We survey the seabed and search for mines from small ships, and the vehicles we hire are rarely free when the weather is.
We need our own autonomous underwater vehicle: torpedo-shaped, battery-driven, with a propeller and fins.

1. Volume: eight a year.
2. Depth: 300 m.
3. Endurance: 24 hours at 3 knots, drawing 450 W in all at 48 V. Top speed 6 knots, within 1.5 kW.
4. Handling: our cradles take a hull 465 mm in diameter. No longer than 4.5 m, no heavier than 450 kg in air.
5. Payload: our side-looking sonar has three rows a side, each 850 x 28 x 12 mm. The rows of a side must lie parallel and look 20 degrees down. It also carries a pumped water probe, a bottom velocity log and an obstacle sonar.
6. Hoisting: one crane hook, which needs an opening 75 mm wide and 65 mm high. The lifting point carries twice the vehicle's weight.
7. Recovery: no swimmer and no boat. The vehicle catches an upright 12 mm line that passes within 0.3 m of its centreline, holds it and is hauled in by it. Allow for a 4 kN snatch leading up to 45 degrees upward.
8. Emergency: it surfaces by itself if main power or the computer fails, and within four days if nothing electrical works.
9. Surface: radio and satellite position, with antenna bases at least 80 mm above the top of the hull.
10. Deck work: charge, read out data, and trim for salt or fresh water without opening a dry space.
11. Climate: salt water; deck storage from -20 to 60 °C.
12. Cost: made parts under 60,000 euros a vehicle, and tooling under 15,000 euros in all. The maker is a machine and sheet-metal shop. Its cutting lathe swings 300 mm, and it cannot laminate composites.

**Design reasoning**

Depth comes first. At 300 m the sea presses with 30 bar, or 3 MPa, and every dry room pays for that in metal. So I keep dry only what must be dry and let the rest flood.

**Two dry hulls and a wet middle**

One long dry hull is the obvious layout. But the lifting point belongs near the centre of mass, and so does a weight that can be dropped. In a single hull both would have to pass through or round the pressure wall. I split it instead: a battery hull 1.0 m long, a flooded bay of 308 mm between the end caps, and a payload hull. The nose and the outer tail flood too.

The battery hull uses the full 465 mm. Its section displaces π/4 x 0.465² x 1.0 = 170 litres, about 174 kg of sea water, which roughly carries the battery and its hull. At the payload hull's 406 mm it would lose about 40 litres and sink. The payload hull is smaller because sonar rows and cables need room outside it, under thin covers.

Both tubes are seamless 6061-T6. The payload tube has a 390 mm bore and an 8 mm wall, so its hoop stress is 2 x 3 x 203²/(203² - 195²) = 78 MPa. The battery tube, with 10 mm, sees 71 MPa. Welded 6061 yields at about 96 MPa, so the margin at the welds is modest. The payload tube's end welds lie right at its stiff rings, where clamped-edge bending adds up to 1.54 x 75 = 115 MPa to 37 of end load. That is beyond yield, so these rings need a tapered neck like the battery hull's before release. Unsupported, the payload tube would buckle at about 45 bar by the Windenburg-Trilling formula (398 mm mean diameter, 928 mm clear). Four outside ribs cut the clear length to 238 mm and raise that to about 190 bar. They also carry the sonar and the covers. Two inside frames stiffen the battery tube.

A plain 22 mm end plate on a 390 mm bore would see 1.24 x 3 x (195/22)² = about 290 MPa, above the 240 of 6061. The caps are therefore 47 mm deep, with six pockets 25 mm deep and 40 mm ribs between them. I estimate 180 MPa, to be proved in a pressure test. One cap design serves all four places, each with two O-rings and twelve M8 screws.

The rings are too large for a 300 mm lathe. They are routed from heavy tube, welded on, then faced and bored on the mill. The tail housing's flange is held to 296 mm so that it can be turned.

**Energy**

Five modules of 2.15 kWh would give 10.75 kWh. At 450 W that is 23.9 hours, seven minutes short and with no reserve. A sixth module would add 156 mm, 17 kg and a fifth to the battery's cost. It would also draw the centre of mass aft, out of the bay that carries the eye. So the five modules each hold 2.58 kWh in the same size and weight, which gives 28.7 hours; at 18 Wh and 70 g a cell, that takes 10 kg of cells out of the 17.

**Driving and steering**

At 6 knots the dynamic pressure is 4.9 kPa. On 0.17 m² of frontal area, with a drag coefficient of 0.23, the drag is about 190 N. Three blades of 290 mm pitch should give that at about 660 rpm and 11.3 N m. A geared motor would be smaller but would put gear noise beside a sonar. I use a frameless motor rated 12.3 N m, directly on a stainless shaft. The sea pushes the 28 mm shaft in with 3 x π/4 x 28² = 1.85 kN, so thrust and pressure together put about 2 kN on a pair of 7206 angular-contact bearings. A mechanical face seal keeps the sea out, with an oil chamber and a lip seal behind it.

The single propeller also tries to roll the hull. If the centres of mass and buoyancy lie 15 mm apart, 11.3 N m heels it by about 11 degrees. Linked fin pairs could not correct that, so each of the four fins has its own motor. At 45 degrees the lower fins stand only about 30 mm below the hull; an upright one would stand more than 120 mm below.

A fin carries 130 N about 8 mm from its shaft, or 1 N m. The sea pushes the 20 mm shaft in with 940 N, which adds about 1.2 N m on its thrust washer, and the seals add some more. I ask for 5 N m. A 2 N m gear motor through a 3 to 1 gear pair gives 6.

**Catching the line**

Fixed horns would catch the line but would foul the cradle and drag all day. Two titanium arms fold flush into the nose instead. One rack moves 60 mm and meshes with a toothed sector of 27.5 mm radius on each arm, which swings them 125 degrees in 2 s. Open, their tips stand about 0.38 m to each side and lead the line into a forked notch in two titanium cheeks. As the arms fold, the rack's tongue bolts the line in. The actuator gives 1,000 N, or 13.8 N m an arm. Its clutch slips at 5,500 N, so one open arm holds 5,500 x 0.0275/0.5 = 300 N on its paddle and then folds rather than breaks.

The tow must not go through the arms or the plastic nose. A stainless deck with two knees passes it to a former, then through four rods and two webs to the front cap. A 4 kN snatch at 45 degrees lifts with 2.83 kN, 0.79 m ahead of that cap. The rods stand 70 mm above and below the axis, so the worst stud pulls 2,240/(2 x 0.14) + 700 = 8.7 kN. That is 240 MPa in an M8, so the studs, and the screws at the rods' front ends, are bought in A4-70, which yields at 450.

**Hoisting, and coming up alone**

The eye is a 20 mm titanium bar on the bay's top beam. Taken as a straight built-in beam, 8,000 N x 106 mm/8 gives 106 N m and 135 MPa, against 275. Over the middle of its base it would stand 106 mm ahead of the centre of mass, and the vehicle would hang about 18 degrees tail down. Lowered like that, it would land on its tail and tip into the cradle, where it could crush a hand. So the base has a tongue that reaches 72 mm aft past the end of the bay's beam, 1 mm above the battery hull, and the hook pulls over the centre of mass.

The overhang has to be paid for in strength. The bar's aft leg pulls with 4,000 N, 54 mm out on the tongue. With the bar's own 106 N m that makes 322 N m, or about 115 MPa in 14.5 mm of titanium. The base pries at its four M10 screws with 8,000 x 211/176 = 9.6 kN on the aft pair, or 83 MPa. The beam's aft shoe takes 8.6 kN, 38 mm from its cap, and the hanging battery hull and tail bend that joint with 2.9 kN m. Together they pull the shoe's two M8 screws with 8.6 x 38/20 + 2,900/329 = 25 kN, or 340 MPa, so these are A4-70 too.

In the bay hangs a steel weight of about 11 kg. An actuator pulls an 8 mm pin and a spring throws the weight out. A safety board with its own reserve battery gives the order when supply or computer fails. With everything dead, a magnesium bolt corrodes through in three days. A red safing screw bears the weight on deck.

**Covers, at eight a year**

Moulds would eat the tooling money and laminating is not available. Both nose halves are vacuum-formed in ASA to one shape, so one tool serves. The tail cone is spun over one mandrel. The middle covers are flat ASA sheet bent hot. Fins, blades, mast and stern fairing are printed in PA12. The middle covers are fixed at one rib and slide in slots of 2.5 mm each way, because ASA grows about 2 mm more than aluminium over 736 mm and 40 degrees.

**Cables, assembly and service**

Cables cross the caps in M16 bulkhead connectors whose plugs differ by use. Each hull's contents are built on one cap, slid in, and plugged to the closing cap through slack loops in a 48 mm gap. The bay's beams slide over shoes on the two hulls and are bolted from outside. Tail, nose and covers follow. Charge and data sockets lie under a hatch. All trim is wet: 22 galvanised plates and four shims on studs, behind the flank panels and in the nose.

**Check against the brief**

- Depth: to be tested once the payload rings have their necks; the caps and hull welds have the least margin.
- 24 hours at 3 knots: met by calculation with new cells, 28.7 hours. It takes 84 per cent of their charge, so what cold and age leave must be worked out.
- 6 knots within 1.5 kW: to be tested; the motor has only about 9 per cent torque in hand, before the friction of its seals. If that exceeds 1 N m, the motor must grow.
- Diameter: met, 465 mm. Length: met, 4.02 m.
- Mass: estimated at 395 kg, to be weighed.
- Sonar rows: fit and angle met. They look through 4 mm of ASA, and that loss is to be tested. Water probe, velocity log and obstacle sonar: met, carried in the nose; the loss in the obstacle sonar's plastic window is to be tested too.
- Hook: met, 86 mm wide and 75 mm high. Twice the weight: met by calculation in the eye's bar, its tongue and screws, and the screws of the beam's aft shoe; the whole lift is to be proof-loaded and seen to hang level.
- Line: reach met, 0.38 m; catching and the snatch are to be tested.
- Emergency ascent: to be tested, and the bolt's three days against the four allowed in the coldest water. A safing screw left in would defeat it, so its removal is a launch check.
- Antenna bases: met, 99 mm above the hull. Radio and satellite position: fitted, to be tested at sea.
- Charging and data: met. Salt and fresh-water trim: to be tested in a tank. Fresh water takes 395 x 25/1025 = 9.6 kg of lift and the bay's plates and shims give back 8.9, so unless the vehicle floats by 0.7 kg in salt water, it needs more plates and foam.
- Climate: to be tested. At 60 °C the middle covers' aft ends use up all of their 2 mm gap, which must be widened to 3 mm.
- Cost: not costed; parts and tooling must be priced against both limits before release. Stock tube, one forming tool, one mandrel, the shared cap and printed covers serve it.

One trade-off remains: a battery that comes out only when the vehicle is parted at the bay.

design.py (build123d, millimetres) builds the pieces and their assembly, and ends with product, the parts list, where each made piece names the folder of its shop programs. Its other words: bodies: what moves as one, the first standing still; joins: how the copies of a body hold; joints: a tree, each at 0 in the pose drawn; after: joints that move first; holds_by: the pair that keeps a setting, or hand, or load; couples: gears, screws, belts and cables; springs: their two ends; cables: drawn only; order: each copy with the way it comes from, and how far; show: about six seconds of the product at work; comes_out: pulls right out; bends: pressed aside as the other moves; yearly: how many are made in a year; spec: the ratings, loads, sizes and flows of such a product; drives: what moves each axis; balances: it walks, flies, swims or balances. Part 1 of 6:

FILE: design.py
"""Survey underwater vehicle, 465 mm across, for 300 m: nose with grippers, payload hull, centre bay, energy section, tail."""

from functools import cache
from math import acos, asin, atan, cos, degrees, hypot, pi, radians, sin, sqrt, tan
from typing import NamedTuple

from build123d import *


# ---- Stations. x runs forward from the middle joint; angles round the hull rise from the horizontal.
AXIS_Z = 264
HULL_R, SKIN = 232.5, 4
FRAME_R = HULL_R - SKIN
NOSE_JOINT, TAIL_JOINT, CONE_END, STERN_END = 1340, -1000, -1530, -1722
NOSE_START, NOSE_ARCS = 1400, [(2230, 8), (1510, 18), (420, 40)]  # (radius, slope at its end); a ball closes the tip
TAIL_START, TAIL_ARCS = -1022, [(250, 8), (3800, 20)]
SEAM = 0.5  # each cover stops this short of its joint
CONE_PLAY = 0.25  # the spun cone slides over its cap

# ---- Threads and seals
PITCH = {3: 0.5, 4: 0.7, 5: 0.8, 6: 1, 8: 1.25, 10: 1.5, 12: 1.75, 16: 2}
CLEARANCE = {3: 3.4, 4: 4.5, 5: 5.5, 6: 6.6, 8: 9, 10: 11, 12: 12.5}
CAP_HEAD = {3: (5.5, 2.5), 4: (7, 3), 5: (8.5, 4), 6: (10, 5), 8: (13, 6), 10: (16, 8)}  # ISO 4762: across, key
SUNK_HEAD = 2.24  # ISO 10642, in diameters
GLAND = {5.33: (4.5, 6.2), 3.55: (2.8, 4.4), 2.65: (2.1, 3.6)}  # for ISO 3601-1 rings, by cord: depth, width
LEAD_IN = 0.5
SLIP = 0.05  # off the diameter of a spigot
DOWEL, SMALL_DOWEL = (6, 20), (4, 12)  # across, long
LIMITER_BORE, LIMITER_D, LIMITER_HOLE, LIMITER_PROUD = 6.4, 8, 8.2, 0.3  # bonded sleeves that take the preload of M6 screws off plastic

# ---- Pressure hulls
BAY_END = 330
CAP_T, CAP_SPIGOT, HULL_BORE, CAP_PLAY = 22, 25, 390, 0.3
PAYLOAD_START = BAY_END + CAP_T
CAP_GROOVES, CAP_CORD = (-10, -19.5), 5.33
POCKET_R, POCKET_DEPTH, POCKET_CORNER, POCKET_FILLET, CAP_RIB = 170, 25, 20, 5, 40
BOLT_R, MOUNT_R, RACK_R, PORT_R = 213, 140, 105, 75
DOWEL_ANGLE, RACK_ANGLES, GUIDE_ANGLES, JACK_ANGLES = 262, (90, 210, 330), (30, 150, 270), (40, 160, 280)
RIM_Z = 14  # of the skin screws in a cap
PORT_D, PORT_PITCH = 16, 1.5
NOTCH_W, NOTCH_R, NOTCH_ANGLES = 14, 214, (-10, 53)
ENERGY_WALL, ENERGY_RING_T = 10, 30
ENERGY_R = HULL_R - ENERGY_WALL
RING_NECK, RING_LEDGE, RING_BEVEL, RING_LAND = 90, 45, 10, 2  # a tapered neck takes the cap's bending, and the weld lies behind it in plain wall
ENERGY_TUBE_L = -TAIL_JOINT - 2 * RING_NECK
WELD_GAP = 0.2  # rings, frames and ribs are cut to each seamless tube's measured girth, and round the tube as they go on
HOOP_X, HOOP_BORE, LIMBER_D = (-343, -657), 392, 16  # the energy hull's frames: it buckles at about 190 bar
RAIL_ANGLES, RAIL_R, RAIL_W, RAIL_H, RAIL_L = (235, 305), 195.2, 10, 15, -TAIL_JOINT - 2 * ENERGY_RING_T - 1
LEDGE_R = RAIL_R + RAIL_H + 0.1  # the rails' ends rest in the rings
LEAK_PROBE = (40, 14, 6)
PAYLOAD_WALL, PAYLOAD_RING_T, TUBE_SOCKET = 8, 30, 4
PAYLOAD_R = HULL_BORE / 2 + PAYLOAD_WALL
PAYLOAD_TUBE_L = NOSE_JOINT - PAYLOAD_START - 2 * (PAYLOAD_RING_T - TUBE_SOCKET)
RIB_T, RIB_X = 12, (500, 750, 1000, 1250)

# ---- Racks
DISC_D, DISC_T, DISC_EDGE, DISC_GAP = 384, 12, 2, 48  # the gap to the cap holds the service loops
DISC_UNIT_R, DISC_UNIT_PITCH, DISC_WINDOW = 150, 30, 50
ROD_D, SPACER_D, SPACER_L, SHORT_SPACER_L, TOMMY_Z = 20, 25, 80, 30, 40
GUIDE_L, GUIDE_TAPER, GUIDE_TIP = 84, 18, 8  # three pins on the closing cap lift a rack's disc off the hull and hold it
MODULE_D, MODULE_L, MODULE_DROP, MODULES = 310, 156, 32, 5
RACK_L = SHORT_SPACER_L + MODULES * MODULE_L + SPACER_L
RACK_ROD_L = RACK_L - 1  # shorter, so that the end screws clamp the stack
TRAY_T, TRAY_W, TRAY_Z, TAB_W, TAB_TOP = 4, 260, -80, 40, -34
WALL_TOP, FLANGE_IN, FLANGE_RELIEF = (-40, 72), 76, (100, 15)  # the tray's walls rise from its back to its cap, where they turn in as flanges
TRAY_DOWEL_R, ALIGN_PITCH = 122, 120
TRAY_FRONT, TRAY_BACK = NOSE_JOINT - CAP_SPIGOT, PAYLOAD_START + CAP_SPIGOT + DISC_GAP + DISC_T
TRAY_UNITS = {  # name: (x, y, length, width, height)
    "Inertial unit": (1190, 0, 180, 180, 160), "Sonar processor": (950, 0, 240, 220, 140), "Computer": (740, 0, 150, 200, 70),
    "Ethernet switch": (608, -62, 90, 80, 35), "Converter 24 V": (608, 70, 90, 60, 25), "Converter 12 V": (506, 70, 90, 60, 25)}
SAFETY_AT, SAFETY_BOARD, FIN_BOARD, BOARD_T, BOARD_INSET, STANDOFF = (510, -58), (84, 64), (48, 64), 1.6, 4, 10
SAFETY_PLUGS = {"battery": (-21, -25), "reserve": (4, -25), "leak": (21, -25), "release": (-21, 25), "switch": (0, 25), "computer": (21, 25)}
FIN_PLUGS = {"motor": (-3, 26), "encoder": (-3, -26), "bus": (18, 13)}

# ---- Ballast and foam
# All ballast is wet, in stacks of plates on studs. Those in the bay, behind the flank panels, set buoyancy and heel; taken out, they float the vehicle in fresh water. Those in the nose set its pitch.
TRIM, TRIM_PITCH, SHIM_T = (110, 70, 12), 70, 2  # a plate weighs 0.62 kg in water, a shim 0.1
BAY_TRIM, BAY_PLATES, NOSE_TRIM, NOSE_PLATES = (150, -60), 7, (1600, -20), 4  # each stack has room for one more
BAY_FLOAT_R, BAY_FLOAT_FROM, BAY_FLOAT_BOLTS = (100, 222), (45, -100), [(175, -20), (70, 165)]
STERN_FLOAT_X, STERN_FLOAT_KNEE, STERN_FLOAT_BORE, STERN_FLOAT_RECESS, GLUE_GAP = (-1346, -1518), -1455, 160, (192, 18), 0.2

# ---- Middle skins
PANEL_TOP, PANEL_BOTTOM = 25, -36
PANEL_MID, PANEL_HALF = (PANEL_TOP + PANEL_BOTTOM) / 2, (PANEL_TOP - PANEL_BOTTOM) / 2
PANEL_EDGE_ROW, PANEL_END_ROW = 28.5, 15.5  # screws, to each side of the panel's middle
SKIN_END_ROWS, TOP_ROWS, BOTTOM_ROWS = (45, 75), (28, 65), (-39, -72)  # screws under the paint
FRAME_X, FRAME_T = 185, 15
SKIN_STATIONS = (RIM_Z, FRAME_X, RIB_X[1], NOSE_JOINT - PAYLOAD_RING_T / 2)
SKIN_ANCHOR, SKIN_SLIDE, SKIN_END_GAP = RIB_X[1], 2.5, 2  # the skins are fixed at one rib and slide in slots elsewhere, from -20 to 60 C
HATCH_X, HATCH_ANGLE, HATCH_D, HATCH_LEGS, HATCH_LEG_D, HATCH_SEAT = 105, 48, 106, 38, 18, 50  # over the charge and data sockets
SERVICE_R, SERVICE_T, SERVICE_W, SERVICE_PITCH = 170, 12, 64, 34
SOCKET_BODY = (22, 36)  # moulded on its cable: across, long
ARRAY_ANGLES, ARRAY_R, ARRAY_W, ARRAY_T, ARRAY_X = (-9, -18, -27), 213, 28, 12, (430, 1280)
ARRAY_AIM = -20  # all rows of a side are parallel and look so far down
ARRAY_SEAT_W = ARRAY_W + 6

# ---- Centre bay and drop weight
BEAM_ANGLES, BEAM_W, BEAM_IN, BEAM_OUT, BEAM_WEB = (90, 232, 308), 64, 168, 224, 20
BEAM_BOLT_R, BEAM_BOLT_Y = 184, 17
SHOE_IN, SHOE_OUT, SHOE_W, SHOE_L, SHOE_PLAY, SHOE_BOLTS = 156, BEAM_OUT - BEAM_WEB, 52, 64, 0.4, (26, 50)  # a beam slides over a shoe on each cap and is bolted to it from outside
FRAME_WINDOWS = [(0, 14, 144), (140, 30, 100), (-140, 30, 100)]  # (y, z, size)
STORE_AT, STORE, PINGER_AT, PINGER = (0, 118), (60, 110), (-95, 135), (34, 100)
DROP_X, PIN_Z, PIN_D, PIN_STROKE = 100, -95, 8, 24
BLOCK_BACK, BLOCK_W, BLOCK_H, BLOCK_BOLT_Y = 72, 76, 30, 29
CANISTER_Z, CANISTER_D, CANISTER_BORE, CANISTER_L, CANISTER_TOP = PIN_Z - BLOCK_H / 2, 154, 148, 105, 10
WEIGHT_D, WEIGHT_L, WEIGHT_TOP, WEIGHT_WELL, WELL_D, LID_D = 144, 96, -121, 80, 40, 152
DROP_TAPER = 6  # a side, on weight and canister, so that the weight cannot wedge when it tips
COUPLER_D, COUPLER_BODY_D, COUPLER_TOP, COUPLER_FLATS, COUPLER_DOWEL_R = 16, 30, PIN_Z + 12, 10, 11
DROP_SPRING_D, DROP_WIRE, DROP_TRAVEL = 38, 3, 105
RELEASE_D, RELEASE_L, PIN_TIP, PIN_L, PIN_STUD = 42, 105, DROP_X - 14, 60, 10
# The depth switch keeps the release dead out of the water, and the red safing screw bears the weight until launch. If the release fails, the magnesium bolt that holds the weight corrodes through.
DEPTH_SWITCH_AT, DEPTH_SWITCH = (48, -150), (32, 60)
SAFING_Y, SAFING_M, SAFING_L, SAFING_HOLE, SAFING_WELL, SAFING_TURNS = 50, 8, 100, 10, 18, 10

# ---- Deck fittings
EYE_X, EYE_REACH, EYE_BAR, EYE_R, EYE_TOP = 150, 106, 20, 53, 343  # the base's middle, and how far aft of it the hoop stands, over the centre of mass
EYE_BASE, EYE_SLOPE, EYE_CORNER, EYE_BOLTS = (210, 90, 24), 8, 12, (32, 20)
EYE_TONGUE, EYE_STEP = 95, HULL_R + 1 - BEAM_OUT  # the tongue runs aft from the base, and its underside clears skin and hull
EYE_BASE_TOP = BEAM_OUT + EYE_BASE[2]
GUSSET_T, GUSSET_TOE, GUSSET_KNEE, GUSSET_TOP = 10, -134, -51, 305
SPINE_X, SPINE_W, SPINE_Z, SPINE_T = (385, 1015), 50, 218, 8
SPINE_TOP = SPINE_Z + SPINE_T
SWITCH_X, SWITCH_D, SWITCH_H, SWITCH_WELL = 435, 94, 11, (32, 7)
MODEM_X, MODEM_D, MODEM_TOP, SEAT_D, SEAT_H = 715, 88, 305, 100, 10
GUARD_T, GUARD_IN, GUARD_KNEE, GUARD_TOE, GUARD_TOP = 12, 51, 90, 184, 307  # from the modem's axis
MAST_W, MAST_TOP, MAST_BACK, MAST_FRONT, MAST_RAKE, MAST_FOOT = 64, 332, -1282, -982, 16, 170
MAST_WALL, MAST_ROOF, MAST_NOSE, MAST_BOSS_X, MAST_CABLE_X = 4, 8, 60, (-1050, -1172), -1128
MAST_PILLAR_D, MAST_SLEEVE_L, RADIO, RADIO_TOP, RADIO_BOLTS = 18, 11, (60, 44, 30), 286, [(0, -14), (0, 14)]
BEACON = (44, 100)  # across, long
VENT_D, MAST_VENTS, CONE_VENT, FAIRING_VENT = 6, (-1078, MAST_CABLE_X), -1030, -1545  # let the air out of the flooded covers
MAST_UNITS = {  # name: (x, [(across, top), ...])
    "Satellite antenna": (-1233, [(58, 363)]), "Short whip": (-1157, [(20, 385), (13, 396), (8, 455)]),
    "Long whip": (-1100, [(18, 441), (8, 615)]), "Strobe": (-1021, [(28, 354)])}

# The tail housing's z runs aft from the cap; a fin's z runs out from the hull's axis.
# ---- Tail housing and fin drives
TAIL_FACE = TAIL_JOINT - CAP_T
TAIL_L, TAIL_D, TAIL_FLANGE_D, TAIL_FLANGE_T, TAIL_WALL = 316, 264, 296, 14, 24
TAIL_BORES, TAIL_SHOULDER, TAIL_SEAL_D, TAIL_PORT_Z = (244, 216, 130), 190, 250, 106
FIN_X, FIN_ANGLES = -1280, (45, 135, 225, 315)
FIN_PORT_D, FLAT_R, FLAT_L = 66, 124, 92
SLEEVE_IN, SLEEVE_OUT, SLEEVE_D, SLEEVE_FLANGE_D, SLEEVE_FLANGE_T, SLEEVE_BOLT_R = 108, 168, 40, 88, 8, 38.5
SLEEVE_GROOVE, SHAFT_SEALS = 113, (131, 140)
FIN_BUSH = FIN_SHAFT_D, BUSH_D, BUSH_L, BUSH_FLANGE_D, BUSH_FLANGE_T = 20, 23, 16.5, 30, 1.5
THRUST_WASHER_T = 1  # under the collar: the sea pushes the shaft in with 940 N
SHAFT_IN, GEAR_SEAT_D, COLLAR_D, COLLAR_TOP, SOCKET_D, SOCKET_FLOOR, SLOT_DEPTH = 91, 16, 28, 181, 12, 165, 5
SPAR_D, SPAR_TOP = 18, 270
MODULE, GEAR_TEETH, PINION_TEETH, BACKLASH, PRESSURE_ANGLE = 1, 60, 20, 0.06, 20
GEAR_Z, GEAR_T, PINION_HUB, PINION_T = 94, 12, (16, 7), 13
GEAR_CENTRES = MODULE * (GEAR_TEETH + PINION_TEETH) / 2
STOP_R, STOP_SLOT, STOP_SWING = 22, 7, 28.7  # the pin meets the slot's end at 30 degrees
FIN_KEY = (5, 5, 10, 3)  # DIN 6885: width, height, length, depth in the shaft
SERVO_D, SERVO_L, SERVO_PILOT, SERVO_SHAFT, SERVO_BOLT_R = 36, 58, 16, 8, 14
BRACKET_Z, BRACKET_T, BRACKET_W, BRACKET_BACK, BRACKET_BOLT_Y, BRACKET_DOWEL_Y = 78, 8, 40, -14, 14, 6
BRACKET_FRONT = TAIL_FACE - TAIL_SHOULDER - FIN_X
PLATE_T, PLATE_BOLT_R, PLATE_CABLE_R, PLATE_CABLE_D, FIN_BOARD_R = 6, 115, 70, 24, 82
PLATE_DOWELS, PLATE_LIMBER = (20, 160), (103, 10)  # angles; the bilge's way: radius, size
PLATE_UNITS = {"Inverter": (0, 0, 80, 56, 24), "Fin converter": (0, 77, 28, 50, 16)}

# ---- Fins, propeller
FIN_CHORD, FIN_T, FIN_TAIL_T, FIN_TIP, FIN_GAP, FIN_TIP_SLOPE = 160, 26, 1.6, 359, 3, 11
FIN_LEAD, FIN_SWEEP, FIN_FOOT = 62, 6.5, 150  # the leading edge stands FIN_LEAD ahead of the shaft at FIN_FOOT
BLADES, BLADE_X, BLADE_ANGLE, PROP_PITCH, PROP_HAND, BLADE_RAKE = 3, -1762, 128, 290, -1, 31
BLADE_ROWS = [(68, 27, 25), (80, 42, 17), (99, 72, 11), (120, 94, 8.5), (142, 101, 7), (163, 92, 5.5), (179, 70, 4.5), (191, 40, 3.2), (196, 13, 2.4)]  # (radius, chord, thickness)
BLADE_SKEW = 32  # the tip trails the root
SHANK_D, SHANK_IN, SHANK_BOLT_R, SHANK_BOLT_ASIDE = 28, 28, 40, 4  # the screw is off centre, so that a blade fits one way only
HUB_FRONT, HUB_BOSS, HUB_L, HUB_R = -1724, (40, 10), 61, (73, 51)
SPINNER_L, SPINNER_TIP_R = 57, 16
SPINNER_TOMMY = (6, 10)  # size and place of the hole for a tommy bar
HUB_WASHER = (17, 40, 6)  # DIN 7349

# ---- Thruster, each piece with its z aft
MOTOR_FACE = TAIL_FACE - TAIL_L
MOTOR_L, MOTOR_D, MOTOR_FLANGE_D, MOTOR_FLANGE_T, MOTOR_BOLT_R, SPIGOT_L = 176, 140, 180, 12, 81, 14
STATOR_D, STATOR_BORE, STACK_L, STACK_Z, STATOR_RIM, WINDING_L, ROTOR_BORE, AIR_GAP = 115, 87, 75, 50, 2.8, 6.5, 72, 0.6
MOTOR_CABLE_R = 42
STERN_FACE = MOTOR_FACE - MOTOR_L
STERN_D, STERN_FLANGE_T, STERN_BOLT_R, STERN_BORE, STERN_SPIGOT, THRUST_Z = 86, 12, 64, 55, 40, 83
CARRIER_L, CARRIER_SPIGOT, CARRIER_BOLT_R, CARRIER_WALL, OIL_BORE = 40, 12, 37, 3, 39
FRONT_BEARING, THRUST_BEARING = (25, 52, 15), (30, 62, 16)  # 6205, 7206: bore, outside, width
WAVE_WASHER = (43.5, 51.6, 0.6, 2.4)  # bore, outside, sheet, fitted height: the 6205 floats against it
CARRIER_Z, CLAMP_GAP = THRUST_Z + 2 * THRUST_BEARING[2] + CARRIER_SPIGOT, 0.5  # the carrier's spigot clamps the 7206 pair, and its flange stays open
CARRIER_FACE, STERN_L = STERN_FACE - CARRIER_Z, CARRIER_Z - CLAMP_GAP
SEAL_SHAFT_D, SEAL_D, SEAL_L, SEAL_LEAD = 28, 38, 7, (25.4, 4)  # the seals go on over a cone to DIN 3760: across, long
PILOT_D, PILOT_L, PILOT_PLAY = 20, 90, 0.6  # the shaft's nose is in the housing before the magnets reach the stator
FACE_SEAT, FACE_HEAD = (43, 9.5), (42, 33)  # EN 12756: across, long
LOCK_NUT = (38, 45, 9)  # KMK 6: face, outside, width
PROP_SHAFT_FRONT, PROP_SHAFT_END, SHAFT_BODY_D, PROP_SEAT_D, PROP_THREAD = MOTOR_FACE + 1, -1825, 36, 20, 16
ROTOR_HUB_FRONT, ROTOR_HUB_L = MOTOR_FACE - STACK_Z + 2, STACK_L + 7
ROTOR_KEY, PROP_KEY = (8, 7, 40, 4), (6, 6, 40, 3.5)
TAIL_FLOAT_T, TAIL_FLOAT_R, FLOAT_SLEEVE_D = 84, (152, 216), 12
CONE_BEND, CONE_HOLE, FAIRING_WALL, FAIRING_WEB = 4, 100, 3.5, 6

# ---- Nose
ARM_END, PADDLE_FRONT, ARM_FRONT, ARM_T, ARM_W, PADDLE_H, PADDLE_WALL, ARM_PLAY = 1527, 1745, 2050, 12, 14, 30, 4, 1.5
PROBE_X, PROBE_R, PROBE_BACK, CHEEK_T, CHEEK_EDGE = 2070, 110, 2062, 13, 12
WINDOW_LEAN, WINDOW_ORIGIN, WINDOW_LAP = 45, (2070, 0, 0), 9
WINDOW = [(-28, 0), (1, 66), (66, 121), (114, 109), (166, 93), (141, 0)]  # (up the slope, across): lower edge, side, upper edge

NOSE_VENTS = [(1378, VENT_D), (1886, 20)]  # (x, size)

# One rack swings both arms forward into a V, which leads a 12 mm recovery line into the probe's forked notch, where it presses a switch. As the arms fold, the rack's tongue runs forward and bolts the line in either fork.
# The tow bears on the cheeks and across the tongue, so it neither loads the actuator nor needs the arms. An open arm holds 300 N on its paddle; above that the actuator's clutch lets it fold before the teeth yield.
# ---- Grippers
LINE_W, LINE_POCKET, FORK_ANGLE, LINE_FLARE, FLARE_ANGLE, LINE_CHAMFER = 15, (2150, 19.5), 30, 2169, 65, 2
LINE_FORK, LINE_FLOOR = LINE_POCKET[0] + LINE_POCKET[1] * tan(radians(FORK_ANGLE)), LINE_POCKET[0] - LINE_W / 2
LINE_SWITCH, LINE_SWITCH_BOLTS, LINE_SWITCH_PROUD = (34, 46, 7), [(LINE_FLOOR - 26, 0), (LINE_FLOOR - 12, 0)], 1
JAW_BACK, JAW_KNEE, JAW_OUT, JAW_PLAY, JAW_TIE, RACK_POINT = 2122, 2156, 30, 0.3, (2132, 21.5), 12  # the cheeks' front pads are screwed together, and guide the tongue
GRIP_MODULE, GRIP_TEETH, GRIP_SECTOR, GRIP_Y, GRIP_PHASE, GRIP_BACK, GRIP_STUD = 5, 11, 4, 9, 6, 1960, 12
GRIP_FORM, GRIP_SHIFT, GRIP_BACKLASH = (30, 0.8, 1), 1, 0.4  # stub teeth: pressure angle, tip and root in modules; the arms' teeth are so much thicker, the rack's thinner
GRIP_R = GRIP_MODULE * GRIP_TEETH / 2
PIVOT, PIVOT_D, PIVOT_L = (2086, GRIP_Y + GRIP_R), 16, 20
ARM_STROKE, ARM_HEEL, SHANK_EDGES = 60, 2000, (22, -4)  # the shank's edges pass the pivot so far outside and inside, when the arm is open
ARM_LAND, BUFFER, BUFFER_SQUEEZE = 157, (10, 6), 0.6  # a folded arm is held against a rubber buffer in the former
ARM_SWING = degrees(ARM_STROKE / GRIP_R)
ARM_BUSH = (PIVOT_D + 0.06, 18, 6, 24, 1)  # bore, outside, length, flange, its thickness
CHEEK_GAP = ARM_T / 2 + ARM_BUSH[4] + 0.1
TONGUE_BACK, PAD_FRONT, TONGUE_W, TONGUE_SLOT, TONGUE_BOLTS = 1992, 2044, 112, 28, (15, 35)
RAM_D, RAM_L, RAM_ROD, RAM_BOSS, RAM_BOLT_R = 50, 190, 14, 24, 19

# ---- Nose frame
FORMER_X, FORMER_T, FORMER_PLAY, NOSE_ROD_ANGLES, FORMER_ROWS = 1862, 12, 0.02, (30, 150, 210, 330), (15, 60, -15, -60)
NOSE_FACE = NOSE_JOINT + CAP_T
NOSE_ROD_L = FORMER_X - NOSE_FACE
DECK_T, DECK_W, DECK_FRONT, DECK_TIP_W, DECK_BOLTS = 12, 230, 2104, 96, (-95, -45, 45, 95)
KNEE_Y, KNEE_L, KNEE_FOOT, KNEE_TOE, KNEE_BOLTS = 45, 176, -125, 8, (-55, -108)  # two knees under the deck bear a tow that leads upward
NOSE_WEB_T, NOSE_WEB_ENDS, NOSE_WEB_KNEE, NOSE_WEB_BOLTS, NOSE_WEB_GAP = 15, (12, 62), (1705, 28), (-50, 50), 0.5  # two webs take that tow's shear from the former to dowels in the cap, since the skin slides there
SONAR_Z, SONAR, PROBE_Z, WATER_PROBE = 68, (80, 145), -80, (50, 150)
DUCT_X, DUCT_D, DUCT_BORE = (2005, 1895), 12, 8  # the water probe pumps the sea in and out through two pipes, which end flush with the belly
LOG_X, LOG_D, LOG_TOP, LOG_L, SHELF_T, SHELF_W, SHELF_L, SHELF_FOOT = 1462, 130, -88, 134, 4, 280, 170, -170
FLOAT_T, FLOAT_R, FLOAT_FLOOR, FLOATS, FLOAT_SPACERS = 90, 172, 30, 2, 2  # so many spacers behind the floats, and as many ahead


# ---- Frames and patterns
HULL = Pos(0, 0, AXIS_Z)
FLIP = Rot(180, 0, 0)
BASE = (Align.CENTER, Align.CENTER, Align.MIN)
HANG = (Align.CENTER, Align.CENTER, Align.MAX)


def fore(x):
    """On the hull's axis, z forward and y up."""
    return HULL * Location(Plane((x, 0, 0), (0, 1, 0), (1, 0, 0)))


def aft(x):
    """On the hull's axis, z aft and y up."""
    return HULL * Location(Plane((x, 0, 0), (0, -1, 0), (-1, 0, 0)))


def polar(r, angle):
    return r * cos(radians(angle)), r * sin(radians(angle))


def circle(r, angles):
    return [polar(r, a) for a in angles]


def every(count, first=0):
    return [first + k * 360 / count for k in range(count)]


def both_sides(angles):
    return [*angles, *(180 - a for a in angles)]


def corners(x, y, at=(0, 0)):
    return [(at[0] + i * x, at[1] + j * y) for i, j in ((1, 1), (-1, -1), (-1, 1), (1, -1))]


def on_top(z, points):
    return [Pos(x, y, z) for x, y in points]


def beneath(z, points):
    return [Pos(x, y, z) * FLIP for x, y in points]


def outward(angle, r, z=0, slope=0):
    """On a surface round z, facing out; slope leans it toward +z."""
    return Rot(0, 0, angle) * Pos(r, 0, z) * Rot(0, 90 - slope, 0)


def on_hull(angle, r, x, slope=0):
    """On a surface round x, facing out; slope leans it forward."""
    return Rot(angle - 90, 0, 0) * Pos(x, 0, r) * Rot(0, slope, 0)


def arcs_of(arcs, r):
    """Tangent arcs that leave the cylinder: (centre along, centre radius, radius, first slope, last slope)."""
    s, first, out = 0, 0, []
    for radius, last in arcs:
        radius = radius or r / cos(radians(first))
        cs, cr = s - radius * sin(radians(first)), r - radius * cos(radians(first))
        out.append((cs, cr, radius, first, last))
        s, r, first = cs + radius * sin(radians(last)), cr + radius * cos(radians(last)), last
    return out


NOSE, TAIL = (NOSE_START, 1, arcs_of([*NOSE_ARCS, (None, 90)], HULL_R)), (TAIL_START, -1, arcs_of(TAIL_ARCS, HULL_R + CONE_PLAY))


def surface(end, x, inset=0):
    """Radius and slope of the nose or tail at x, so far inside the skin."""
    start, way, arcs = end
    s = max((x - start) * way, 0)
    cs, cr, radius, *_ = next((a for a in arcs if s <= a[0] + (a[2] - inset) * sin(radians(a[4]))), arcs[-1])
    slope = asin(min((s - cs) / (radius - inset), 1))
    return cr + (radius - inset) * cos(slope), way * degrees(slope)


def outline(end, x0, x1, inset=0):
    """The edges (x, radius) of the nose or tail from x0 toward its end at x1, so far inside the skin."""
    start, way, arcs = end
    first, last = (abs(surface(end, x, inset)[1]) for x in (x0, x1))
    r = surface(end, start, inset)[0]
    edges = [Edge.make_line((x0, r), (start, r))] if (start - x0) * way > 0 else []
    for cs, cr, radius, a, b in arcs:
        a, b = max(a, first), min(b, last)
        if b > a:
            edges.append(Edge.make_three_point_arc(*((start + way * (cs + (radius - inset) * sin(radians(t))), cr + (radius - inset) * cos(radians(t))) for t in (a, (a + b) / 2, b))))
    return edges


def band(end, x0, x1, outer, inner=None):
    """The face between two insets of the nose or tail; without the inner one, down to the axis."""
    top = outline(end, x0, x1, outer)
    low = outline(end, x0, x1, inner) if inner is not None else [Edge.make_line((x0, 0), ((top[-1] @ 1).X, 0))]
    ends = [Edge.make_line(a, b) for a, b in ((top[0] @ 0, low[0] @ 0), (top[-1] @ 1, low[-1] @ 1)) if (a - b).length > 1e-6]
    return Face(Wire([*top, *low, *ends]))


def broken(points, size=LEAD_IN):
    """A turned outline (radius, z), anticlockwise, with its square outer corners chamfered; a third number is that corner's own chamfer."""
    out = []
    for k, point in enumerate(points):
        a, b, c = (Vector(*p[:2]) for p in (points[k - 1], point, points[(k + 1) % len(points)]))
        come, go, cut = (b - a).normalized(), (c - b).normalized(), point[2] if len(point) > 2 else size
        out += [b - come * cut, b + go * cut] if cut and b.X > 0 and come.cross(go).Z > 0.85 else [b]
    return list(dict.fromkeys((round(p.X, 4), round(p.Y, 4)) for p in out))


def half_section(points):
    return Face(Wire.make_polygon([(r, 0, z) for r, z in points]))


class Groove(NamedTuple):
    """A turned groove from z upward, between the face at mouth and its floor (diameters)."""
    name: str
    mouth: float
    floor: float
    z: float
    width: float

    def section(self):
        over = (self.mouth + (0.2 if self.mouth > self.floor else -0.2)) / 2
        return half_section([(over, self.z), (self.floor / 2, self.z), (self.floor / 2, self.z + self.width), (over, self.z + self.width)])

    def middle(self):
        return Pos(0, 0, self.z + self.width / 2)


def spigot_groove(bore, z, cord, play=SLIP):
    return Groove("O-ring groove", bore - play, bore - 2 * GLAND[cord][0], z, GLAND[cord][1])


class Holes(NamedTuple):
    """Holes of one size. Each place lies in a mouth, with z pointing out of the metal."""
    name: str
    places: list
    d: float
    depth: float
    through: bool = True
    pitch: float = 0
    reamed: bool = False
    counterbore: tuple = ()
    countersink: float = 0
    slide: float = 0  # a slot, so far to each side along x
    flat: float = 0  # a flat floor, so far under the thread

    def drill_size(self):
        return round((self.d - self.pitch) * 20) / 20 if self.pitch else self.d - (0.2 if self.d > 6 else 0.1) * self.reamed

    def drill_depth(self):
        return self.depth + (0 if self.through else self.flat or 3 * self.pitch + self.reamed)

    def cutter(self):
        r, core, over = self.d / 2, self.drill_size() / 2, 1.5
        points = [(r, over)]
        if self.counterbore:
            points = [(self.counterbore[0] / 2, over), (self.counterbore[0] / 2, -self.counterbore[1]), (r, -self.counterbore[1])]
        if self.countersink:
            points = [(self.countersink / 2 + over, over), (r, r - self.countersink / 2)]
        if self.through:
            points += [(r, -self.depth - 1), (0, -self.depth - 1)]
        else:
            points += [(r, -self.depth), *([(core, -self.depth), (core, -self.drill_depth())] if core < r else []), (0, -self.drill_depth() - (0 if self.flat else core / tan(radians(59))))]
        section = half_section([(0, over), *points])
        if self.slide:
            end = Pos(self.slide, 0) * Solid.revolve(Rot(0, 0, -90) * section, 180, Axis.Z)
            across = [(-self.slide, way * r, z) for way in (1, -1) for r, z in points[:-1][::way]]
            return Solid.extrude(Face(Wire.make_polygon(across)), (2 * self.slide, 0, 0)) + end + Rot(0, 0, 180) * end
        return Solid.revolve(Rot(0, 0, 17) * section, 360, Axis.Z)

    def seats(self):
        """Where the screws' heads bear."""
        return [place * Pos(0, 0, -self.counterbore[1] if self.counterbore else 0) for place in self.places]


def tapped(name, places, m, depth, through=False, pitch=None):
    return Holes(name, places, m, depth, through, pitch or PITCH[m])


def clear(name, places, m, depth):
    return Holes(name, places, CLEARANCE[m], depth)


def counterbored(name, places, m, depth, sunk=None):
    return Holes(name, places, CLEARANCE[m], depth, counterbore=(CAP_HEAD[m][0] + 1, sunk or m + 0.5))


def countersunk(name, places, m, depth):
    return Holes(name, places, CLEARANCE[m], depth, countersink=SUNK_HEAD * m)


def reamed(name, places, d, depth, through=False):
    return Holes(name, places, d, depth, through, reamed=True)


def table(*groups):
    return {group.name: group for group in groups}


def drill(holes):
    """Cuts a table of holes in the part that is being built."""
    for group in holes.values():
        with Locations(*group.places):
            add(group.cutter(), mode=Mode.SUBTRACT)


def cut_grooves(grooves):
    for groove in grooves:
        revolve(groove.section(), Axis.Z, mode=Mode.SUBTRACT)


def unit_bolts(x, y, length, width, _):
    """A boxed unit's feet: four, or two across the corners of a small one."""
    return corners(length / 2 - 8, width / 2 - 8, (x, y))[:4 if length > 100 else 2]


def board_bolts(size, at=(0, 0)):
    return corners(size[0] / 2 - BOARD_INSET, size[1] / 2 - BOARD_INSET, at)


def turned_by(angle, points):
    return [tuple(Vector(*p).rotate(Axis.Z, angle))[:2] for p in points]


# ---- Pressure hulls. A cap's z = 0 bears on its ring; its wet face looks up z.
RIM_ROWS = both_sides([PANEL_MID + PANEL_END_ROW, PANEL_MID - PANEL_END_ROW, *SKIN_END_ROWS, *(-a for a in SKIN_END_ROWS)])
PANEL_ROWS = both_sides([PANEL_MID + PANEL_EDGE_ROW, PANEL_MID - PANEL_EDGE_ROW])
RIB_ROWS = [*PANEL_ROWS, *both_sides([*TOP_ROWS, *BOTTOM_ROWS])]
BEAM_BOLTS = [p for a in BEAM_ANGLES for p in turned_by(a, [(BEAM_BOLT_R, BEAM_BOLT_Y), (BEAM_BOLT_R, -BEAM_BOLT_Y)])]
CAP_SEALS = [spigot_groove(HULL_BORE, z, CAP_CORD, CAP_PLAY) for z in CAP_GROOVES]


def rim_holes(rows, z):
    return tapped("skin screws", [outward(a, FRAME_R, z) for a in rows], 4, 13.5)


CAP_HOLES = table(
    counterbored("hull screws", on_top(CAP_T, circle(BOLT_R, every(12))), 8, CAP_T),
    tapped("mounts", on_top(CAP_T, circle(MOUNT_R, every(6, 30))), 8, 19),
    tapped("beam screws", on_top(CAP_T, BEAM_BOLTS), 8, 17),
    tapped("ports", on_top(CAP_T, circle(PORT_R, every(6))), PORT_D, CAP_T + CAP_SPIGOT - POCKET_DEPTH, True, PORT_PITCH),
    reamed("tail dowels", on_top(CAP_T, circle(MOUNT_R, every(2))), 6, 9),
    reamed("shoe dowels", on_top(CAP_T, circle(BEAM_BOLT_R, BEAM_ANGLES)), 6, 9),
    tapped("jack screws", on_top(CAP_T, circle(BOLT_R, JACK_ANGLES)), 8, CAP_T, True),  # three M8 x 60 draw the cap off its seals
    tapped("rack screws", beneath(-CAP_SPIGOT, circle(RACK_R, RACK_ANGLES)), 8, 19),
    tapped("guide pins", beneath(-CAP_SPIGOT, circle(RACK_R, GUIDE_ANGLES)), 8, 19),
    reamed("tray dowels", beneath(-CAP_SPIGOT, circle(TRAY_DOWEL_R, RACK_ANGLES[1:])), SMALL_DOWEL[0], SMALL_DOWEL[1] / 2),
    Holes("ring dowel", on_top(CAP_T, [polar(BOLT_R, DOWEL_ANGLE)]), 6.2, CAP_T),
    rim_holes(RIM_ROWS, RIM_Z))
RING_HOLES = table(
    tapped("hull screws", on_top(0, circle(BOLT_R, every(12))), 8, 19),
    reamed("dowel", on_top(0, [polar(BOLT_R, DOWEL_ANGLE)]), 6, 10))
PAYLOAD_RING_HOLES = {**RING_HOLES, **table(rim_holes(RIM_ROWS + PANEL_ROWS, -PAYLOAD_RING_T / 2))}
ARRAY_SEATS = [(polar(ARRAY_R, a), aim) for a, aim in zip(both_sides(ARRAY_ANGLES), both_sides([ARRAY_AIM] * len(ARRAY_ANGLES)))]
RIB_HOLES = table(
    rim_holes(RIB_ROWS, RIB_T / 2),
    tapped("array screws", [Pos(*at) * outward(aim, 0, RIB_T / 2) for at, aim in ARRAY_SEATS], 4, 7.2)._replace(flat=1.2),
    tapped("spine screw", [outward(90, SPINE_Z, RIB_T / 2)], 5, 9.5))
ENERGY_RING = broken([(HULL_BORE / 2, -ENERGY_RING_T), (LEDGE_R, -ENERGY_RING_T), (LEDGE_R, -RING_LEDGE), (ENERGY_R, RING_BEVEL - RING_NECK), (HULL_R - RING_LAND, -RING_NECK), (HULL_R, -RING_NECK), (HULL_R, 0),
                      (HULL_BORE / 2, 0, 3 * LEAD_IN)], 0)


def notched_disc(angles=NOTCH_ANGLES):
    """The hull's inner circle, with the notches that cables pass."""
    with BuildSketch(mode=Mode.PRIVATE) as disc:
        Circle(FRAME_R)
        with Locations(*(Rot(0, 0, a) * Pos(NOTCH_R + 20, 0) for a in both_sides(angles))):
            SlotOverall(40, NOTCH_W, mode=Mode.SUBTRACT)
    return disc.sketch


def cap_pocket():
    """One of the six pockets between a cap's ribs."""
    apex = CAP_RIB / 2 / sin(radians(30))
    with BuildSketch(mode=Mode.PRIVATE) as pocket:
        with Locations((apex, 0)):
            Polygon((0, 0), polar(2 * POCKET_R, -30), polar(2 * POCKET_R, 30), align=None)
        Circle(POCKET_R, mode=Mode.INTERSECT)
        fillet(pocket.vertices(), POCKET_CORNER)
    return pocket.sketch


@cache
def make_end_cap():
    with BuildPart(mode=Mode.PRIVATE) as pocket:
        extrude(Pos(0, 0, -CAP_SPIGOT) * cap_pocket(), POCKET_DEPTH, dir=(0, 0, 1))
        fillet(pocket.edges().group_by(Axis.Z)[-1], POCKET_FILLET)
    with BuildPart() as cap:
        extrude(notched_disc(), CAP_T)
        Cylinder((HULL_BORE - CAP_PLAY) / 2, CAP_SPIGOT, align=HANG)
        chamfer(cap.edges().sort_by(Axis.Z)[0], 3 * LEAD_IN)
        cut_grooves(CAP_SEALS)
        with PolarLocations(0, 6):
            add(pocket.part, mode=Mode.SUBTRACT)
        drill(CAP_HOLES)
    return cap.part


def make_energy_tube():
    with BuildPart() as tube:
        with BuildSketch():
            Circle(HULL_R)
            Circle(ENERGY_R, mode=Mode.SUBTRACT)
        extrude(amount=ENERGY_TUBE_L)
    return tube.part


def make_energy_ring():
    with BuildPart() as ring:
        revolve(half_section(ENERGY_RING), Axis.Z)
        drill(RING_HOLES)
    return ring.part


def energy_frame_outline():
    """A ring with seats for the rails, and a way for the bilge."""
    with BuildSketch(mode=Mode.PRIVATE) as frame:
        Circle(ENERGY_R - WELD_GAP)
        Circle(HOOP_BORE / 2, mode=Mode.SUBTRACT)
        with Locations(*(Rot(0, 0, a) * Pos(RAIL_R, 0) for a in RAIL_ANGLES)):
            Rectangle(2 * RAIL_H, RAIL_W + 0.6, mode=Mode.SUBTRACT)
        with Locations((0, -ENERGY_R)):
            Circle(LIMBER_D / 2, mode=Mode.SUBTRACT)
    return frame.sketch


def make_energy_frame():
    with BuildPart() as frame:
        extrude(energy_frame_outline(), RIB_T)
    return frame.part


def make_rack_rail():
    with BuildPart() as rail:
        Box(RAIL_H, RAIL_W, RAIL_L)
    return rail.part


def make_payload_tube():
    with BuildPart() as tube:
        with BuildSketch():
            Circle(PAYLOAD_R)
            Circle(HULL_BORE / 2, mode=Mode.SUBTRACT)
        extrude(amount=PAYLOAD_TUBE_L)
    return tube.part


def make_payload_ring():
    with BuildPart() as ring:
        extrude(notched_disc(), -PAYLOAD_RING_T)
        Hole(HULL_BORE / 2)
        chamfer(ring.faces().sort_by(Axis.Z)[-1].inner_wires()[0].edges(), 3 * LEAD_IN)
        with Locations((0, 0, -PAYLOAD_RING_T)):
            Cylinder(PAYLOAD_R + WELD_GAP, TUBE_SOCKET, align=BASE, mode=Mode.SUBTRACT)
        drill(PAYLOAD_RING_HOLES)
    return ring.part


def rib_outline(stock=0):
    """With so much stock on the sonar's seats."""
    with BuildSketch(mode=Mode.PRIVATE) as rib:
        add(notched_disc(NOTCH_ANGLES[1:]))
        Circle(PAYLOAD_R + WELD_GAP, mode=Mode.SUBTRACT)
        with Locations(*(Pos(*at) * Rot(0, 0, aim) * Pos(20 + stock, 0) for at, aim in ARRAY_SEATS)):
            Rectangle(40, ARRAY_SEAT_W, mode=Mode.SUBTRACT)
        with Locations((0, SPINE_Z + 20)):
            Rectangle(HULL_R, 40, mode=Mode.SUBTRACT)
    return rib.sketch


def make_hull_rib():
    with BuildPart() as rib:
        extrude(rib_outline(), RIB_T)
        drill(RIB_HOLES)
    return rib.part


# ---- Racks
DISC_UNITS = {"Fuse": 30, "Contactor": 90, "Battery master": 150, "Charge relay": 330}
DISC_HOLES = table(
    countersunk("rods", beneath(0, circle(RACK_R, RACK_ANGLES)), 8, DISC_T),
    countersunk("units", beneath(0, [polar(DISC_UNIT_R + way * DISC_UNIT_PITCH / 2, a) for a in DISC_UNITS.values() for way in (-1, 1)]), 4, DISC_T),
    Holes("guide pins", beneath(0, circle(RACK_R, GUIDE_ANGLES)), ROD_D + 0.5, DISC_T),
    tapped("sockets", beneath(0, [*circle(PORT_R, every(6)), (0, 0)]), PORT_D, DISC_T, True, PORT_PITCH))
GUIDE = broken([(0, 0), (ROD_D / 2, 0), (ROD_D / 2, GUIDE_L - GUIDE_TAPER), (GUIDE_TIP / 2, GUIDE_L), (0, GUIDE_L)])
GUIDE_HOLES = table(tapped("stud", [FLIP], 8, 19), Holes("tommy bar", [outward(0, ROD_D / 2, TOMMY_Z)], 6, ROD_D))
TAB_Y, TAB_Z = polar(RACK_R, RACK_ANGLES[2])
ALIGN_DOWELS = [(-ALIGN_PITCH / 2, 0), (ALIGN_PITCH / 2, 0)]  # they repeat the inertial unit's heading


def on_flanges(points):
    return [Pos(TRAY_FRONT - TRAY_T, y, z) * Rot(0, -90, 0) for y, z in points]


TRAY_HOLES = table(
    clear("units", beneath(TRAY_Z - TRAY_T, [p for unit in TRAY_UNITS.values() for p in unit_bolts(*unit)]), 5, TRAY_T),
    reamed("unit dowels", beneath(TRAY_Z - TRAY_T, [(TRAY_UNITS["Inertial unit"][0] + x, y) for x, y in ALIGN_DOWELS]), SMALL_DOWEL[0], TRAY_T, True),
    tapped("board", on_top(TRAY_Z, board_bolts(SAFETY_BOARD, SAFETY_AT)), 3, TRAY_T, True),
    clear("flanges", on_flanges(corners(TAB_Y, TAB_Z)), 8, TRAY_T),
    reamed("cap dowels", on_flanges(circle(TRAY_DOWEL_R, RACK_ANGLES[1:])), SMALL_DOWEL[0] + 0.05, TRAY_T, True),
    clear("tabs", [Pos(TRAY_BACK + TRAY_T, way * TAB_Y, TAB_Z) * Rot(0, 90, 0) for way in (-1, 1)], 8, TRAY_T))
TRIM_STUDS = [(-TRIM_PITCH / 2, 0), (TRIM_PITCH / 2, 0)]
TRIM_HOLES = table(clear("studs", on_top(TRIM[2], TRIM_STUDS), 8, TRIM[2]))


def rod_holes(length):
    return table(tapped("ends", [Pos(0, 0, length), FLIP], 8, 21), Holes("tommy bar", [outward(0, ROD_D / 2, TOMMY_Z)], 6, ROD_D))


def disc_outline():
    with BuildSketch(mode=Mode.PRIVATE) as disc:
        Circle(DISC_D / 2)
        with PolarLocations(DISC_UNIT_R, 6):
            Circle(DISC_WINDOW / 2, mode=Mode.SUBTRACT)
    return disc.sketch


def make_rack_disc():  # of laminate, which slides through the seal bore without scoring it
    with BuildPart() as disc:
        extrude(disc_outline(), DISC_T)
        chamfer(disc.edges().filter_by(GeomType.CIRCLE).group_by(SortBy.RADIUS)[-1], DISC_EDGE)
        drill(DISC_HOLES)
    return disc.part


def make_rack_rod():
    with BuildPart() as rod:
        Cylinder(ROD_D / 2, RACK_ROD_L, align=BASE)
        drill(rod_holes(RACK_ROD_L))
    return rod.part


def make_rod_spacer(length=SPACER_L):
    with BuildPart() as spacer:
        Cylinder(SPACER_D / 2, length, align=BASE)
        Hole(ROD_D / 2 + 0.5)
    return spacer.part


def make_short_spacer():
    return make_rod_spacer(SHORT_SPACER_L)


def make_guide_pin():
    with BuildPart() as pin:
        revolve(half_section(GUIDE), Axis.Z)
        drill(GUIDE_HOLES)
    return pin.part


def bent_leg(t, leg):
    """A flange's section: it leaves a sheet's edge at the origin, bends up on a radius of one thickness, and stands leg high."""
    with BuildSketch(mode=Mode.PRIVATE) as section:
        with Locations((0, 2 * t)):
            Circle(2 * t)
            Circle(t, mode=Mode.SUBTRACT)
        Rectangle(2 * t, 2 * t, align=Align.MIN, mode=Mode.INTERSECT)
        with Locations((t, 2 * t)):
            Rectangle(t, leg - 2 * t, align=Align.MIN)
    return section.sketch


def tray_wall():
    """(x, z) of a wall, above its bend."""
    back, front, foot = TRAY_BACK + 4 * TRAY_T, TRAY_FRONT - 2 * TRAY_T, TRAY_Z + TRAY_T
    return [(back, foot), (front, foot), (front, WALL_TOP[1]), (back, WALL_TOP[0])]


def flange_edge():
    """(y, z) of a flange's inner edge, which gives way to a connector."""
    floor, half = FLANGE_RELIEF
    upper = [(floor, half), (FLANGE_IN, 2 * half), (FLANGE_IN, WALL_TOP[1])]
    return [*((y, -z) for y, z in upper[::-1]), *upper]


def make_tray():
    back, front, half, low = TRAY_BACK + 2 * TRAY_T, TRAY_FRONT - 2 * TRAY_T, TRAY_W / 2 - 2 * TRAY_T, TRAY_Z - TRAY_T
    with BuildPart() as tray:
        with Locations((back, 0, low)):
            Box(front - back, half, TRAY_T, align=Align.MIN)
        extrude(Plane((back, TAB_Y, low), (-1, 0, 0), (0, 1, 0)) * bent_leg(TRAY_T, TAB_TOP - low), TAB_W / 2, both=True)
        extrude(Plane((back + 2 * TRAY_T, half, low), (0, 1, 0), (1, 0, 0)) * bent_leg(TRAY_T, 3 * TRAY_T), front - back - 2 * TRAY_T, dir=(1, 0, 0))
        with BuildSketch(Plane.XZ.offset(-TRAY_W / 2)):
            Polygon(*tray_wall(), align=None)
        extrude(amount=TRAY_T)
        extrude(Plane((front, TRAY_W / 2, 0), (1, 0, 0), (0, 0, -1)) * bent_leg(TRAY_T, TRAY_W / 2 - FLANGE_IN), WALL_TOP[1], both=True)
        with BuildSketch(Plane.YZ.offset(TRAY_FRONT)):
            Polygon(*flange_edge()[1:-1], align=None)
        extrude(amount=TRAY_T, dir=(-1, 0, 0), mode=Mode.SUBTRACT)
        mirror(about=Plane.XZ)
        drill(TRAY_HOLES)
    return tray.part


def make_trim_weight():
    with BuildPart() as weight:
        Box(*TRIM, align=BASE)
        drill(TRIM_HOLES)
    return weight.part


def shim_outline():
    with BuildSketch(mode=Mode.PRIVATE) as shim:
        RectangleRounded(*TRIM[:2], 3)
        with Locations(*TRIM_STUDS):
            Circle(CLEARANCE[8] / 2, mode=Mode.SUBTRACT)
    return shim.sketch


def make_trim_shim():
    with BuildPart() as shim:
        extrude(shim_outline(), SHIM_T)
    return shim.part


def bare_board(size):
    with BuildPart(mode=Mode.PRIVATE) as board:
        with BuildSketch():
            Rectangle(*size)
            with Locations(*board_bolts(size)):
                Circle(1.6, mode=Mode.SUBTRACT)
        extrude(amount=BOARD_T)
    return board.part


def make_safety_board():
    return bare_board(SAFETY_BOARD)


def make_fin_driver():
    return bare_board(FIN_BOARD)


# ---- Centre bay. A beam's x is the hull's, its z points outward.
RELEASE_BOLTS = corners(10, 10, (0, PIN_Z))[:2]
CANISTER_BOLTS = corners(20, 18)

BEAM_HOLES = table(
    Holes("shoe bolts", on_top(BEAM_OUT, [(x, 0) for x in (*(CAP_T + z for z in SHOE_BOLTS), *(BAY_END - z for z in SHOE_BOLTS))]), 10.5, BEAM_WEB, counterbore=(17, 10.5)),
    counterbored("frame screw", on_top(BEAM_OUT, [(FRAME_X, 0)]), 8, BEAM_WEB),
    tapped("eye screws", on_top(BEAM_OUT, corners(*EYE_BOLTS, (EYE_X, 0))), 10, BEAM_WEB, True))
SHOE_HOLES = table(  # a shoe stands on its cap, with x outward
    counterbored("cap screws", on_top(SHOE_L, [(BEAM_BOLT_R, -BEAM_BOLT_Y), (BEAM_BOLT_R, BEAM_BOLT_Y)]), 8, SHOE_L, SHOE_L - 16),
    Holes("dowel", beneath(0, [(BEAM_BOLT_R, 0)]), 6.1, 12, False),
    tapped("beam bolts", [outward(0, SHOE_OUT, z) for z in SHOE_BOLTS], 10, 23))
SERVICE_FRONT, SERVICE_BACK, SERVICE_BOLTS = FRAME_X - FRAME_T / 2 - HATCH_X, -HATCH_LEGS - HATCH_LEG_D / 2, (-20, 20)
SERVICE_HOLES = table(
    Holes("sockets", on_top(0, [(0, -SERVICE_PITCH / 2), (0, SERVICE_PITCH / 2)]), PORT_D + 0.5, SERVICE_T),
    tapped("hatch screws", on_top(0, [(-HATCH_LEGS, 0), (HATCH_LEGS, 0)]), 6, SERVICE_T, True),
    tapped("frame screws", [Pos(SERVICE_FRONT, y, -SERVICE_T / 2) * Rot(0, 90, 0) for y in SERVICE_BOLTS], 6, 17))
HATCH_HOLES = table(counterbored("screws", on_top(HULL_R, [(-HATCH_LEGS, 0), (HATCH_LEGS, 0)]), 6, HULL_R - SERVICE_R, HULL_R - SERVICE_R - HATCH_SEAT + LIMITER_PROUD)._replace(d=LIMITER_HOLE))
SERVICE_SCREWS = turned_by(HATCH_ANGLE, [(SERVICE_R - SERVICE_T / 2, y) for y in SERVICE_BOLTS])
FRAME_HOLES = table(
    clear("service screws", on_top(FRAME_T, SERVICE_SCREWS), 6, FRAME_T),
    tapped("float bolts", on_top(FRAME_T, [(way * y, z) for way in (1, -1) for y, z in BAY_FLOAT_BOLTS]), 8, FRAME_T, True),
    tapped("trim studs", beneath(0, [(way * BAY_TRIM[0] + y, BAY_TRIM[1]) for way in (1, -1) for y, _ in TRIM_STUDS]), 8, FRAME_T, True),
    clear("pinger screw", on_top(FRAME_T, [PINGER_AT]), 5, FRAME_T),
    rim_holes(RIB_ROWS, FRAME_T / 2),
    tapped("beam screws", [outward(a, BEAM_IN, FRAME_T / 2) for a in BEAM_ANGLES], 8, 15),
    clear("block screws", on_top(FRAME_T, [(-BLOCK_BOLT_Y, PIN_Z), (BLOCK_BOLT_Y, PIN_Z)]), 8, FRAME_T),
    Holes("pin", on_top(FRAME_T, [(0, PIN_Z)]), PIN_D + 4, FRAME_T),
    countersunk("actuator screws", beneath(0, RELEASE_BOLTS), 5, FRAME_T),
    clear("unit screws", beneath(0, [(STORE_AT[0] - 18, STORE_AT[1]), (STORE_AT[0] + 18, STORE_AT[1]), DEPTH_SWITCH_AT]), 5, FRAME_T))
BLOCK_FRONT = FRAME_X - FRAME_T / 2 - DROP_X
BLOCK_HOLES = table(
    clear("canister screws", on_top(BLOCK_H, CANISTER_BOLTS), 5, BLOCK_H),
    Holes("pin", [Pos(BLOCK_FRONT, 0, BLOCK_H / 2) * Rot(0, 90, 0)], PIN_D + 0.5, BLOCK_FRONT + 20, False),
    tapped("frame screws", [Pos(BLOCK_FRONT, y, BLOCK_H / 2) * Rot(0, 90, 0) for y in (-BLOCK_BOLT_Y, BLOCK_BOLT_Y)], 8, 17))
CANISTER = broken([(COUPLER_D / 2 + 0.5, -CANISTER_TOP, 0), (CANISTER_BORE / 2 - DROP_TAPER, -CANISTER_TOP), (CANISTER_BORE / 2, -CANISTER_L, 1), (CANISTER_D / 2, -CANISTER_L, 0),
                   (CANISTER_D / 2, 10 - CANISTER_L), (CANISTER_D / 2 - DROP_TAPER, 0), (COUPLER_D / 2 + 0.5, 0)])
CANISTER_HOLES = table(tapped("block screws", on_top(0, CANISTER_BOLTS), 5, CANISTER_TOP, True), tapped("safing screw", on_top(0, [(0, SAFING_Y)]), SAFING_M, CANISTER_TOP, True))
WEIGHT = broken([(CLEARANCE[10] / 2, -WEIGHT_L), (WEIGHT_D / 2, -WEIGHT_L), (WEIGHT_D / 2, 10 - WEIGHT_L), (WEIGHT_D / 2 - DROP_TAPER, 0, 3), (WELL_D / 2, 0), (WELL_D / 2, -WEIGHT_WELL), (CLEARANCE[10] / 2, -WEIGHT_WELL)], 0)
LID_BOLTS, LID_TOP = [(-45, 0), (45, 0)], WEIGHT_TOP - WEIGHT_L
WEIGHT_HOLES = table(tapped("lid screws", beneath(-WEIGHT_L, LID_BOLTS), 4, 9), Holes("dowel", beneath(-WEIGHT_L, [(COUPLER_DOWEL_R, 0)]), SMALL_DOWEL[0] + 0.1, WEIGHT_L - WEIGHT_WELL),
                     Holes("safing screw", beneath(-WEIGHT_L, [(0, SAFING_Y)]), SAFING_HOLE, WEIGHT_L, counterbore=(SAFING_WELL, SAFING_M + 0.5)))
LID_HOLES = table(counterbored("screws", beneath(-HULL_R, LID_BOLTS), 4, HULL_R + LID_TOP, HULL_R + LID_TOP - 9), Holes("bolt head", on_top(LID_TOP, [(0, 0)]), 20, HULL_R + LID_TOP),
                  Holes("safing screw", on_top(LID_TOP, [(0, SAFING_Y)]), SAFING_WELL, HULL_R + LID_TOP))
COUPLER_L = COUPLER_TOP - WEIGHT_TOP + WEIGHT_WELL
COUPLER_NECK, COUPLER_TONGUE = WEIGHT_WELL - 2, COUPLER_L - COUPLER_TOP + CANISTER_Z - 2  # where the spring's guide ends, and the flats begin
COUPLER = broken([(0, 0), (COUPLER_BODY_D / 2, 0), (COUPLER_BODY_D / 2, COUPLER_NECK, 2), (COUPLER_D / 2, COUPLER_NECK), (COUPLER_D / 2, COUPLER_L, 4), (0, COUPLER_L)])
COUPLER_HOLES = table(
    tapped("bolt", [FLIP], 10, 27), reamed("dowel", beneath(0, [(COUPLER_DOWEL_R, 0)]), SMALL_DOWEL[0], SMALL_DOWEL[1] / 2),
    Holes("pin", [outward(0, COUPLER_FLATS / 2, COUPLER_L - COUPLER_TOP + PIN_Z - 0.2)], PIN_D + 0.5, COUPLER_FLATS, countersink=PIN_D + 3.5))
